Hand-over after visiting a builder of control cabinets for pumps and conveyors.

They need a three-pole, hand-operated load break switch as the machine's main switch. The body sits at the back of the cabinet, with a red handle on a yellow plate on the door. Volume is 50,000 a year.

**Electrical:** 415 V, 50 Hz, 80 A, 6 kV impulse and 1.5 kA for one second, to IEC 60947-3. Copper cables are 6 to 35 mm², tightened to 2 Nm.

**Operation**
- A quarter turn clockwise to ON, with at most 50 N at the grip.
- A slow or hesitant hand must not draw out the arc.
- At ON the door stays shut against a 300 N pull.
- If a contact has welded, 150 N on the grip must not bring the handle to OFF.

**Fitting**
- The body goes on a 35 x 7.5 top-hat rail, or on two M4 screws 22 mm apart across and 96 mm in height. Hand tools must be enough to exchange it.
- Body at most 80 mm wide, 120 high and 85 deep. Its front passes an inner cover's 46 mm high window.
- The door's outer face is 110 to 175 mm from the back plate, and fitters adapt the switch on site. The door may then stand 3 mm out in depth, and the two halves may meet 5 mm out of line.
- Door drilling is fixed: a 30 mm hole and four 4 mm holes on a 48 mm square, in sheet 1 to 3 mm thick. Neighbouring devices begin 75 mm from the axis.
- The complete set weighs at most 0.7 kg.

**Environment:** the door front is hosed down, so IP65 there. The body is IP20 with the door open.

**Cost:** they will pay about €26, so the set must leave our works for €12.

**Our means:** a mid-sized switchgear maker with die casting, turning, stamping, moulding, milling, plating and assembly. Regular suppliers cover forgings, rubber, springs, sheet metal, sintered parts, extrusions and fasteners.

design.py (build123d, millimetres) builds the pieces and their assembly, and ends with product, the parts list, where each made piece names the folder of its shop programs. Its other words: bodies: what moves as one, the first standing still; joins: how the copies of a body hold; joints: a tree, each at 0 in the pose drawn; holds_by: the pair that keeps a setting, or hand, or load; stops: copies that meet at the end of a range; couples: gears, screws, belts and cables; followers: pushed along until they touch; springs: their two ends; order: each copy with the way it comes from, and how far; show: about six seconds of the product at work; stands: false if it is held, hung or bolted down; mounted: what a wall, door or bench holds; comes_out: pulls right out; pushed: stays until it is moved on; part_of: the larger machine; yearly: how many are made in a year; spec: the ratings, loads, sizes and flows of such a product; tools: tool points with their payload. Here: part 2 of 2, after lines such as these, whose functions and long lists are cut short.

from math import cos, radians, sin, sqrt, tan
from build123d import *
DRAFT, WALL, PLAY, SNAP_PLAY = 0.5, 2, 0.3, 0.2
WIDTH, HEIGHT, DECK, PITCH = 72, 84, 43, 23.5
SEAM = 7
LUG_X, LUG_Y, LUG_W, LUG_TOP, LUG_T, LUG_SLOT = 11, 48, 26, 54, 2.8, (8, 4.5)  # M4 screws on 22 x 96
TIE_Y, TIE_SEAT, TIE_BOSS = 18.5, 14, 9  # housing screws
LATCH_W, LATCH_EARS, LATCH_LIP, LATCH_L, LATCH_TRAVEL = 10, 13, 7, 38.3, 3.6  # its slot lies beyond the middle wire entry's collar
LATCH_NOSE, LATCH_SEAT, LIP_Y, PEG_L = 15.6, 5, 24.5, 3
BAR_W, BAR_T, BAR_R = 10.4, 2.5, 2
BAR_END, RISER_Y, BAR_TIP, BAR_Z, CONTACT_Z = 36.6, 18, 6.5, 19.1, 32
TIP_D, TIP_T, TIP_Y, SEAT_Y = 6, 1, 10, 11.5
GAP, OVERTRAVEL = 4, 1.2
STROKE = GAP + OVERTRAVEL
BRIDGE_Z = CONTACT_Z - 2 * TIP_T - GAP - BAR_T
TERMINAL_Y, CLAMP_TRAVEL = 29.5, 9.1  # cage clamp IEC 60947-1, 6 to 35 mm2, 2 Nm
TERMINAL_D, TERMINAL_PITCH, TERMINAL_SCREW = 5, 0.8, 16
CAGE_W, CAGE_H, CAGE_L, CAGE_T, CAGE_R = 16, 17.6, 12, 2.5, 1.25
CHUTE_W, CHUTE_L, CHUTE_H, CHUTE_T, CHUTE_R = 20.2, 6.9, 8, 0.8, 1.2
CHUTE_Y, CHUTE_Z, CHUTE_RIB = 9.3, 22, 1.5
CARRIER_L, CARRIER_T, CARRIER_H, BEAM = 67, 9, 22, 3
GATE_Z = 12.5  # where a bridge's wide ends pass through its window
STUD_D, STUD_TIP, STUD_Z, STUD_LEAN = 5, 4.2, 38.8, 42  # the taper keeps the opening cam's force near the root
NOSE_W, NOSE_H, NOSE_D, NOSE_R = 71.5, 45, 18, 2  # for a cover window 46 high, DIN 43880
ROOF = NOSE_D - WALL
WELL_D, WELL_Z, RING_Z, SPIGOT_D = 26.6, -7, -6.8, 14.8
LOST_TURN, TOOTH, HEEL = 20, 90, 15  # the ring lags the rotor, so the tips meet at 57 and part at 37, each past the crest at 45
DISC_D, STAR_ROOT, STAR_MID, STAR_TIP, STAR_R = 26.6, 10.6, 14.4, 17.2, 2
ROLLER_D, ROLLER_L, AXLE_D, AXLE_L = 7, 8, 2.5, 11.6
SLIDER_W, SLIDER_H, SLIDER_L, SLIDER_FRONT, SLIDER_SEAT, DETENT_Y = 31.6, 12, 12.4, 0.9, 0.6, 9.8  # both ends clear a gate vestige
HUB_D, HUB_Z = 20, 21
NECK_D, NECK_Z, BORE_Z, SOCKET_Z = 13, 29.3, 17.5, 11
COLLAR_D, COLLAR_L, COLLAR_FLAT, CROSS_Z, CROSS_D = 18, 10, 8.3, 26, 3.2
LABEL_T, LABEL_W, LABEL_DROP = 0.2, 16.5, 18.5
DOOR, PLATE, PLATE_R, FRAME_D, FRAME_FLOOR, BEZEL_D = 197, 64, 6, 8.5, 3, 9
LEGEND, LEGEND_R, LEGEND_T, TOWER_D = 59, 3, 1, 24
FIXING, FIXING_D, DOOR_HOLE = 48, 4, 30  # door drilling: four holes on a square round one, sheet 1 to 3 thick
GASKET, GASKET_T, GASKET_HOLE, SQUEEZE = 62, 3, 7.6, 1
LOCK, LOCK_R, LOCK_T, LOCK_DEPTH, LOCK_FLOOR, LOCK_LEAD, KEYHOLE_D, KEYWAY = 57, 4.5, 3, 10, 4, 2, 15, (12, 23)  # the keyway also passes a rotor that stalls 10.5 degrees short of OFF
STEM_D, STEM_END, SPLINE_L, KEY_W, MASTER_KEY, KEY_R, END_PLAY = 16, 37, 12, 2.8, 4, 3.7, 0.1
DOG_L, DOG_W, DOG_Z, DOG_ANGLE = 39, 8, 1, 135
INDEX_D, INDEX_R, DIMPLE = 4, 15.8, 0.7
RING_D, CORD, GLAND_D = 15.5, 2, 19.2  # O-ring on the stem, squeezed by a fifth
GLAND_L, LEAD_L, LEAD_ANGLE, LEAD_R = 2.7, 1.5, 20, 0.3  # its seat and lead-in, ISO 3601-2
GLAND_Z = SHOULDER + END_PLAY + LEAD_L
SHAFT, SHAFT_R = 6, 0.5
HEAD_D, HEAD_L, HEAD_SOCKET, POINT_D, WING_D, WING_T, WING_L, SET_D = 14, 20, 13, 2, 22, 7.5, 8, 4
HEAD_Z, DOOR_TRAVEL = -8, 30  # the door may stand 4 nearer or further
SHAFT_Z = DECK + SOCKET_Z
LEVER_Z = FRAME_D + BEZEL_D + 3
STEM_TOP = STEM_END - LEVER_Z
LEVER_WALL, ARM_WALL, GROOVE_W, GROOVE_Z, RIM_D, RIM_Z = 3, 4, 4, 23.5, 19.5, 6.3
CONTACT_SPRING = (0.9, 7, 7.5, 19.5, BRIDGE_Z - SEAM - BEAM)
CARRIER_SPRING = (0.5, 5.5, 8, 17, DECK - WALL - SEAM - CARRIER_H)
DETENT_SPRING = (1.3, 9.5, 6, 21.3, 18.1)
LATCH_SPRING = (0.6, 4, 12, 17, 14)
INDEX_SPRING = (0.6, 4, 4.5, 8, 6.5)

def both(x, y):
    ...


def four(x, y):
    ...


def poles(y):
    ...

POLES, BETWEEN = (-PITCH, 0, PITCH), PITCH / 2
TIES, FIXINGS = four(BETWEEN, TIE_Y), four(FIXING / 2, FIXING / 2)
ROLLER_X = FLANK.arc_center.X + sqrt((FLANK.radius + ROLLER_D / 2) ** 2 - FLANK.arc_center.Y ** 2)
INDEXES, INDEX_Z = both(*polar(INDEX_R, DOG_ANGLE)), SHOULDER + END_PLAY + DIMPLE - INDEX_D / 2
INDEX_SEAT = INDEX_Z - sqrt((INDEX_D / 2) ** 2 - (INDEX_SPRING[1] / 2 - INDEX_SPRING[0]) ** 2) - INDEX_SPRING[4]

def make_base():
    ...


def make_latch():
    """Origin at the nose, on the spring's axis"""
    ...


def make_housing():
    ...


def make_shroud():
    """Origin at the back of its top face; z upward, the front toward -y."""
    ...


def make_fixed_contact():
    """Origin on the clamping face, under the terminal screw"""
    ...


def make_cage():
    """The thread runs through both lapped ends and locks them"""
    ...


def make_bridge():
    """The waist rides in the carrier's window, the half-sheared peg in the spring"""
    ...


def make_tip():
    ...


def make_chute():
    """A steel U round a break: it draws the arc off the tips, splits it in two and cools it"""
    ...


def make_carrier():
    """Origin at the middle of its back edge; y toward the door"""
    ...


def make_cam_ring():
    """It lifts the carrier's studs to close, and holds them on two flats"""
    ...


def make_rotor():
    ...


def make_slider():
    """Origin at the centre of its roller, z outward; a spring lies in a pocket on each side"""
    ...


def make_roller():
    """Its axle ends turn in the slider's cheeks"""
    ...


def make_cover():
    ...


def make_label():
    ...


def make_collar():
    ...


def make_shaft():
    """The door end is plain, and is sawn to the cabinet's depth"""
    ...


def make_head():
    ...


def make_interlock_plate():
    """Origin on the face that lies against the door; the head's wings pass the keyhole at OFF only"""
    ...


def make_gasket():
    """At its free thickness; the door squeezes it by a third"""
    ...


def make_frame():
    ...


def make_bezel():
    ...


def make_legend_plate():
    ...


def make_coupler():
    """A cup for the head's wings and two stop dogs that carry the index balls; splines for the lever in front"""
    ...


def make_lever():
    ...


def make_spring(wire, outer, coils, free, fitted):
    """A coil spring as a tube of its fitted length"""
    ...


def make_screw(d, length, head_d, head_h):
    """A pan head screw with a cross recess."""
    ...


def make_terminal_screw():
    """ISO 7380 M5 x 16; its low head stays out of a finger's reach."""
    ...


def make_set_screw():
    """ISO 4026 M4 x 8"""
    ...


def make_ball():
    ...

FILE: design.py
def make_o_ring():
    with BuildPart() as ring:
        Torus((RING_D + CORD) / 2, CORD / 2)
    return ring.part


def place(x, y, z):
    """A place on the switch, which hangs on its back plate."""
    return Location((x, -z, y + LUG_TOP), (90, 0, 0))


def point(x, y, z):
    return list(place(x, y, z).position)


DETENT_X, DETENT_Z = ROLLER_X + SLIDER_SEAT, DECK + ROOF - SLIDER_H / 2 - 0.2
LATCH_Y = -LATCH_NOSE - LATCH_SEAT
LOCK_Z = DOOR - GASKET_T + SQUEEZE  # the door's sheet, between gasket and interlock plate, is left out

if __name__ == "__main__":
    shroud, contact, cage, bridge, tip = make_shroud(), make_fixed_contact(), make_cage(), make_bridge(), make_tip()
    chute, slider, roller = make_chute(), make_slider(), make_roller()
    turns = [Rot(0, 0, 0), Rot(0, 0, 180)]
    assembly = Compound(children=[
        place(0, 0, 0) * make_base(),  # Base-1
        place(0, -LATCH_NOSE, LUG_T) * make_latch(),  # Rail latch-1
        place(0, LATCH_Y, LUG_T) * Rot(90, 0, 0) * make_spring(*LATCH_SPRING),  # Latch spring-1
        place(0, 0, 0) * make_housing(),  # Housing-1
        *[place(0, 0, 0) * turn * Pos(0, HEIGHT / 2) * Rot(-90, 0, 0) * shroud for turn in turns],  # Terminal shroud
        *[place(x, y, BAR_Z) * turns[y < 0] * contact for x, y in poles(TERMINAL_Y)],  # Fixed contact
        *[place(x, y, SEAM) * cage for x, y in poles(TERMINAL_Y)],  # Terminal cage
        *[place(x, y, BAR_Z + BAR_T + TERMINAL_SCREW) * make_terminal_screw() for x, y in poles(TERMINAL_Y)],  # Terminal screw
        *[place(x, y, CONTACT_Z) * Rot(180, 0, 0) * tip for x, y in poles(TIP_Y)],  # Contact tip
        *[place(x, y, BRIDGE_Z + BAR_T) * tip for x, y in poles(TIP_Y)],  # Contact tip
        *[place(x, 0, BRIDGE_Z) * bridge for x in POLES],  # Contact bridge
        *[place(x, y, CHUTE_Z + CHUTE_H / 2) * turns[y < 0] * chute for x, y in poles(CHUTE_Y)],  # Arc chute
        *[place(x, 0, SEAM + BEAM) * make_spring(*CONTACT_SPRING) for x in POLES],  # Contact spring
        place(0, 0, SEAM) * Rot(90, 0, 0) * make_carrier(),  # Carrier-1
        *[place(x, y, SEAM + CARRIER_H) * make_spring(*CARRIER_SPRING) for x, y in both(PITCH, 0)],  # Carrier spring
        place(0, 0, DECK + RING_Z) * make_cam_ring(),  # Cam ring-1
        place(0, 0, DECK) * make_rotor(),  # Cam rotor-1
        *[place(0, 0, DETENT_Z) * turn * Plane.YZ.offset(ROLLER_X).location * slider for turn in turns],  # Detent slider
        *[place(x, y, DETENT_Z) * roller for x, y in both(ROLLER_X, 0)],  # Detent roller
        *[place(x, y, DETENT_Z) * turns[x < 0] * Rot(0, 90, 0) * make_spring(*DETENT_SPRING) for x, y in four(DETENT_X, DETENT_Y)],  # Detent spring
        place(0, 0, DECK) * make_cover(),  # Mechanism cover-1
        *[place(x, y, TIE_SEAT) * Rot(180, 0, 0) * make_screw(2.9, 38, 5.5, 2.4) for x, y in TIES],  # Housing screw
        place(0, NOSE_H / 2, DECK + 0.5 + LABEL_W / 2) * Rot(-90, 0, 0) * make_label(),  # Label-1
        place(0, 0, DECK + HUB_Z) * make_collar(),  # Collar-1
        place(0, COLLAR_FLAT, DECK + CROSS_Z) * Rot(-90, 0, 0) * make_screw(3, 20, 5.6, 2.4),  # Collar screw-1
        place(0, 0, SHAFT_Z) * make_shaft(),  # Shaft-1
        place(0, 0, DOOR + HEAD_Z) * make_head(),  # Coupling head-1
        place(0, WING_D / 2, DOOR + HEAD_Z + WING_L / 2) * Rot(-90, 0, 0) * make_set_screw(),  # Head screw-1
        place(0, 0, LOCK_Z) * make_interlock_plate(),  # Interlock plate-1
        place(0, 0, DOOR - GASKET_T + SQUEEZE / 2) * make_gasket(),  # Gasket-1
        place(0, 0, DOOR) * make_frame(),  # Door frame-1
        *[place(x, y, LOCK_Z - LOCK_T) * Rot(180, 0, 0) * make_screw(3.5, 16, 6.6, 2.9) for x, y in FIXINGS],  # Door screw
        place(0, 0, DOOR + FRAME_D) * make_bezel(),  # Bezel-1
        place(0, 0, DOOR + FRAME_D + BEZEL_D - LEGEND_T) * make_legend_plate(),  # Legend plate-1
        place(0, 0, DOOR) * Rot(0, 0, DOG_ANGLE) * make_coupler(),  # Coupler-1
        *[place(x, y, DOOR + INDEX_SEAT) * make_spring(*INDEX_SPRING) for x, y in INDEXES],  # Index spring
        *[place(x, y, DOOR + INDEX_Z) * make_ball() for x, y in INDEXES],  # Index ball
        place(0, 0, DOOR + GLAND_Z + GLAND_L / 2) * make_o_ring(),  # O-ring-1
        place(0, 0, DOOR + LEVER_Z) * make_lever(),  # Lever-1
        place(0, 0, DOOR + LEVER_Z + STEM_TOP + LEVER_WALL) * make_screw(2.9, 13, 5.5, 2.4),  # Lever screw-1
    ])


def copies(name, count):
    return [f"{name}-{n + 1}" for n in range(count)]


def put(names, way, travel):
    return {"put": [names] if isinstance(names, str) else names, "from": way, "travel": travel}


def made(folder, material, finish, **more):
    return {"folder": folder, "material": material, "finish": finish, **more}


def slide(name, on, at, axis, low, high):
    return {"name": name, "type": "slide", "on": on, "moves": name, "at": at, "axis": axis, "range": [low, high]}


def tapped(d, pitch, start, end):
    return {"male": False, "d": d, "pitch": pitch, "from": start, "to": end}


FRONT, BACK, UP, DOWN = [0, -1, 0], [0, 1, 0], [0, 0, 1], [0, 0, -1]
BLACK, RED, YELLOW = "#222228 plastic", "#e8161f plastic", "#f7e51c plastic"
TERMINALS, BRIDGES, SIDES = list(enumerate(poles(TERMINAL_Y), 1)), list(enumerate(POLES, 1)), [(1, 1), (2, -1)]
BALLS, DETENTS = list(enumerate(INDEXES, 1)), list(enumerate(four(1, DETENT_Y), 1))

product = {
    "name": "Three-pole load break switch with extension shaft and door handle",
    "yearly": 50000,
    "pieces": {
        "Base": made("base", "PA6-GF30 V0", BLACK),
        "Housing": made("housing", "PA6-GF30 V0", BLACK),
        "Terminal shroud": made("shroud", "PA6 V0", BLACK),
        "Mechanism cover": made("cover", "PA6-GF30 V0", BLACK),
        "Label": made("label", "polyester film", "white plastic"),
        "Rail latch": made("latch", "acetal (POM)", BLACK),
        "Fixed contact": made("fixed_contact", "copper ETP", "silver"),
        "Contact bridge": made("bridge", "copper ETP", "silver"),
        "Contact tip": made("tip", "silver contact AgNi", "silver"),
        "Terminal cage": made("cage", "steel DC01", "zinc steel",
                              threads=[tapped(TERMINAL_D, TERMINAL_PITCH, [0, 0, CAGE_H + CAGE_T], [0, 0, CAGE_H - CAGE_T])]),
        "Carrier": made("carrier", "PBT-GF30 V0", "#a8a660 plastic"),
        "Arc chute": made("chute", "steel DC01", "nickel"),
        "Cam ring": made("cam_ring", "PA6-GF30 V0", "white plastic"),
        "Cam rotor": made("rotor", "PA6-GF30", "#c0180e plastic"),
        "Detent slider": made("slider", "acetal (POM)", "white plastic"),
        "Detent roller": made("roller", "cold-heading steel C10C", "zinc steel"),
        "Contact spring": made("contact_spring", "spring steel", "steel"),
        "Carrier spring": made("carrier_spring", "spring steel", "steel"),
        "Detent spring": made("detent_spring", "spring steel", "steel"),
        "Latch spring": made("latch_spring", "spring steel", "steel"),
        "Index spring": made("index_spring", "spring steel", "steel"),
        "Collar": made("collar", "zinc", "nickel"),
        "Shaft": made("shaft", "steel C45", "zinc steel",
                      threads=[tapped(3, 0.5, [0, SHAFT / 2, CROSS_Z - SOCKET_Z], [0, -SHAFT / 2, CROSS_Z - SOCKET_Z])]),
        "Coupling head": made("head", "zinc", "zinc", threads=[tapped(SET_D, 0.7, [0, WING_D / 2, WING_L / 2], [0, SHAFT / 2, WING_L / 2])]),
        "Interlock plate": made("interlock_plate", "PA6-GF30", BLACK),
        "Gasket": made("gasket", "foam", "black rubber"),  # closed-cell EPDM
        "Door frame": made("frame", "PA6-GF30", BLACK),
        "Bezel": made("bezel", "PC", YELLOW),
        "Legend plate": made("legend_plate", "PC", YELLOW),
        "Coupler": made("coupler", "PBT-GF30", BLACK),
        "Lever": made("lever", "PA6-GF30", RED),
        "Terminal screw": {"bought": f"ISO7380 M{TERMINAL_D}x{TERMINAL_SCREW}", "finish": "brass"},  # steel 8.8, yellow zinc
        "Housing screw": {"bought": "TAPPING 2.9x38"},
        "Collar screw": {"bought": "ISO7045 M3x20"},  # locked in the shaft by a polyamide patch, DIN 267-28
        "Door screw": {"bought": "TAPPING 3.5x16"},
        "Lever screw": {"bought": "TAPPING 2.9x13"},
        "Head screw": {"bought": "ISO4026 M4x8"},
        "Index ball": {"bought": f"BALL {INDEX_D}"},
        "O-ring": {"bought": f"ORING {RING_D}x{CORD}", "material": "rubber NBR"},
    },
    "bodies": {
        "body": ["Base-1"],
        "drive": ["Cam rotor-1", "Collar-1", "Collar screw-1", "Shaft-1", "Coupling head-1", "Head screw-1"],
        "ring": ["Cam ring-1"],
        "door": ["Door frame-1", "Bezel-1", "Legend plate-1", "Gasket-1", "Interlock plate-1", "O-ring-1", *copies("Door screw", 4)],
        "handle": ["Lever-1", "Coupler-1", "Lever screw-1"],
        "carrier": ["Carrier-1"],
        "latch": ["Rail latch-1"],
        **{f"detent {n}": [f"Detent slider-{n}"] for n, s in SIDES},
        **{f"roller {n}": [f"Detent roller-{n}"] for n, s in SIDES},
        **{f"index {n}": [f"Index ball-{n}"] for n, at in BALLS},
        **{f"bridge {n}": [f"Contact bridge-{n}", f"Contact tip-{n + 6}", f"Contact tip-{n + 9}"] for n, x in BRIDGES},
        **{f"cage {n}": [f"Terminal cage-{n}"] for n, at in TERMINALS},
        **{f"screw {n}": [f"Terminal screw-{n}"] for n, at in TERMINALS},
    },
    "joins": [
        # The tips are resistance brazed one by one, so the copper stays hard
        *[[f"Contact tip-{n}", f"Fixed contact-{n}", "braze"] for n, at in TERMINALS],
        *[[f"Contact tip-{n + k}", f"Contact bridge-{n}", "braze"] for n, x in BRIDGES for k in (6, 9)],
        *[[f"Terminal shroud-{n}", "Housing-1", "snap"] for n, s in SIDES],
        ["Label-1", "Mechanism cover-1", "glue"],
        ["Bezel-1", "Door frame-1", "snap"],
        ["Legend plate-1", "Bezel-1", "glue"],
    ],
    "joints": [
        # The cabinet's door carries the door unit and swings it off the shaft, at OFF only, on hinges 150 or more away
        {**slide("door", "body", point(0, 0, DOOR), FRONT, 0, DOOR_TRAVEL), "comes_out": True},
        {"name": "switch", "type": "hinge", "on": "door", "moves": "handle", "at": point(0, 0, DOOR + FRAME_D), "axis": BACK, "range": [0, 90],
         "holds_by": ["Index ball-1", "Door frame-1"]},
        {"name": "rotor", "type": "hinge", "on": "body", "moves": "drive", "at": point(0, 0, DECK + ROOF), "axis": BACK, "range": [0, 90],
         "holds_by": ["Detent roller-1", "Cam rotor-1"]},
        {"name": "ring", "type": "hinge", "on": "body", "moves": "ring", "at": point(0, 0, STUD_Z), "axis": BACK, "range": [0, 90 - LOST_TURN]},
        slide("carrier", "body", point(0, 0, BRIDGE_Z), FRONT, 0, STROKE),
        *[slide(f"bridge {n}", "carrier", point(x, 0, BRIDGE_Z), FRONT, -OVERTRAVEL, 0) for n, x in BRIDGES],
        *[slide(f"detent {n}", "body", point(s * DETENT_X, 0, DETENT_Z), [s, 0, 0], 0, STAR_TIP + ROLLER_D / 2 - ROLLER_X) for n, s in SIDES],
        *[{"name": f"roller {n}", "type": "hinge", "on": f"detent {n}", "moves": f"roller {n}", "at": point(s * ROLLER_X, 0, DETENT_Z), "axis": BACK}
          for n, s in SIDES],
        *[slide(f"index {n}", "handle", point(*at, DOOR + INDEX_Z), BACK, 0, DIMPLE + END_PLAY) for n, at in BALLS],
        slide("latch", "body", point(0, LATCH_Y, LUG_T), DOWN, 0, LATCH_TRAVEL),
        *[slide(f"cage {n}", "body", point(*at, BAR_Z), FRONT, 0, CLAMP_TRAVEL) for n, at in TERMINALS],
        # A slack screw floats 0.4 between its fixed contact and the housing's roof
        *[{"name": f"screw {n}", "type": "hinge", "on": "body", "moves": f"screw {n}", "at": point(*at, CONTACT_Z), "axis": BACK,
           "range": [0, 360 * CLAMP_TRAVEL / TERMINAL_PITCH]} for n, at in TERMINALS],
    ],
    "stops": [
        *[{"joint": "rotor", "at": angle, "between": ["Cam rotor-1", "Housing-1"]} for angle in (0, 90)],
        *[{"joint": "switch", "at": angle, "between": ["Coupler-1", "Door frame-1"]} for angle in (0, 90)],
        {"joint": "ring", "at": 0, "between": ["Cam ring-1", "Housing-1"]},
        {"joint": "carrier", "at": 0, "between": ["Carrier-1", "Base-1"]},
        {"joint": "latch", "at": 0, "between": ["Rail latch-1", "Base-1"]},
        {"joint": "latch", "at": LATCH_TRAVEL, "between": ["Rail latch-1", "Terminal shroud-2"]},
    ],
    "couples": [
        *[{"follows": f"cage {n}", "drive": f"screw {n}", "ratio": TERMINAL_PITCH / 360, "between": [f"Terminal cage-{n}", f"Terminal screw-{n}"]}
          for n, at in TERMINALS],
    ],
    "followers": [
        # Past the star's crest the detent springs throw the rotor ahead of the coupler, and hold it at its stop
        {"joint": "rotor", "between": ["Coupling head-1", "Coupler-1"], "pushed": True},
        {"joint": "ring", "between": ["Cam ring-1", "Cam rotor-1"], "pushed": True},
        {"joint": "carrier", "between": ["Carrier-1", "Cam ring-1"], "toward": -1},
        *[{"joint": f"bridge {n}", "between": [f"Contact tip-{n + 6}", f"Contact tip-{n}"], "toward": 1} for n, x in BRIDGES],
        *[{"joint": f"detent {n}", "between": [f"Detent roller-{n}", "Cam rotor-1"], "toward": -1} for n, s in SIDES],
        *[{"joint": f"index {n}", "between": [f"Index ball-{n}", "Door frame-1"], "toward": -1} for n, at in BALLS],
    ],
    "springs": [
        *[{"copy": f"Contact spring-{n}", "from": ["carrier", point(x, 0, SEAM + BEAM)], "to": [f"bridge {n}", point(x, 0, BRIDGE_Z)]}
          for n, x in BRIDGES],
        *[{"copy": f"Carrier spring-{n}", "from": ["carrier", point(s * PITCH, 0, SEAM + CARRIER_H)],
           "to": ["body", point(s * PITCH, 0, DECK - WALL)]} for n, s in SIDES],
        *[{"copy": f"Detent spring-{n}", "from": [f"detent {1 if s > 0 else 2}", point(s * DETENT_X, y, DETENT_Z)],
           "to": ["body", point(s * (DETENT_X + DETENT_SPRING[4]), y, DETENT_Z)]} for n, (s, y) in DETENTS],
        *[{"copy": f"Index spring-{n}", "from": ["handle", point(*at, DOOR + INDEX_SEAT)],
           "to": [f"index {n}", point(*at, DOOR + INDEX_SEAT + INDEX_SPRING[4])]} for n, at in BALLS],
        {"copy": "Latch spring-1", "from": ["latch", point(0, LATCH_Y, LUG_T)], "to": ["body", point(0, LATCH_Y - LATCH_SPRING[4], LUG_T)]},
    ],
    "order": [
        # The body is stacked face down in a nest; cams, rollers and sliders get a PTFE grease for plastics
        {"put": ["Mechanism cover-1"]},
        *[step for n, side in SIDES for step in (
            {"group": f"detent {n}", "steps": [
                {"put": [f"Detent slider-{n}"]},
                put(f"Detent roller-{n}", [-side, 0, 0], 10),
                put([f"Detent spring-{k}" for k, (s, y) in DETENTS if s == side], [side, 0, 0], 20)]},
            put(f"@detent {n}", BACK, 20))],
        put("Cam rotor-1", BACK, 35),
        put("Cam ring-1", BACK, 15),
        put("Housing-1", BACK, 20),
        *[step for n, (x, y) in TERMINALS for step in (
            {"group": f"terminal {n}", "steps": [
                {"put": [f"Fixed contact-{n}"]},
                put(f"Contact tip-{n}", BACK, 20),
                put(f"Terminal cage-{n}", UP if y > 0 else DOWN, 20),
                put(f"Terminal screw-{n}", FRONT, 20)]},
            put(f"@terminal {n}", BACK, 40))],
        put(copies("Arc chute", 6), BACK, 30),
        put(copies("Carrier spring", 2), BACK, 40),
        *[{"group": f"bridge {n}", "steps": [{"put": [f"Contact bridge-{n}"]}, put([f"Contact tip-{n + 6}", f"Contact tip-{n + 9}"], FRONT, 10)]}
          for n, x in BRIDGES],
        {"group": "carrier", "steps": [
            {"put": ["Carrier-1"]},
            *[{"put": [f"@bridge {n}"], "path": [[0, BRIDGE_Z + BAR_T / 2 - SEAM - GATE_Z, 0], [0, 0, 25]]} for n, x in BRIDGES],
            put(copies("Contact spring", 3), UP, 20)]},
        put("@carrier", BACK, 40),
        {"group": "base", "steps": [
            {"put": ["Base-1"]},
            {"put": ["Rail latch-1"], "path": [[0, 0, -LATCH_LIP - 0.5], [0, 10, 0]]},
            put("Latch spring-1", BACK, 10)]},
        put("@base", BACK, 20),
        put(copies("Housing screw", 4), BACK, 60),
        put("Label-1", UP, 25),
        put("Terminal shroud-1", UP, 35),
        put("Terminal shroud-2", DOWN, 35),
        put("Collar-1", FRONT, 15),
        {"group": "shaft", "steps": [{"put": ["Shaft-1"]}, put("Coupling head-1", FRONT, 15), put("Head screw-1", UP, 15)]},
        put("@shaft", FRONT, 20),
        put("Collar screw-1", UP, 25),
        {"group": "door unit", "steps": [
            {"put": ["Coupler-1"]},
            put(copies("Index spring", 2), FRONT, 30),
            put(copies("Index ball", 2), FRONT, 30),
            put("O-ring-1", FRONT, 30),
            put("Door frame-1", FRONT, 45),
            put("Gasket-1", BACK, 15),
            put("Interlock plate-1", BACK, 15),
            put(copies("Door screw", 4), BACK, 20),
            put("Bezel-1", FRONT, 40),
            put("Legend plate-1", FRONT, 30),
            put("Lever-1", FRONT, 30),
            put("Lever screw-1", FRONT, 30)]},
        put("@door unit", FRONT, DOOR_TRAVEL),
    ],
    "show": [{"move": {joint: to}, "seconds": 1.2} for joint, to in (("switch", 90), ("switch", 90), ("switch", 0), ("door", DOOR_TRAVEL), ("door", 0))],
    "stands": False,
    "mounted": ["Base-1"],
    "part_of": "control cabinet",
    "spec": {
        # ka is borne for one second, more only behind the panel's fuses; ip is the body's, the door unit is sealed
        "volts": 415, "amps": 80, "hz": 50, "ka": 1.5, "bil_kv": 6, "watts_lost": 9, "cooling": "AN", "ip": 20, "grams": 580,
        "mates": [["Base-1", "DIN foot"], ["Interlock plate-1", f"holes {FIXING}"]],
        "swap": {"pull": FRONT, "grip": "Housing-1", "release": "latch", "live": False, "tools": True},  # it tilts off its hooks
        "work": [{"drive": "switch", "by": "hand", "out": "carrier", "travel": STROKE}],
        "loads": [{"joint": "switch", "newton_metres": 8.3},  # 150 N on the ball, IEC 60947-3
                  {"on": "Coupling head-1", "newtons": 300, "way": FRONT}],  # a pull on the locked door
    },
}
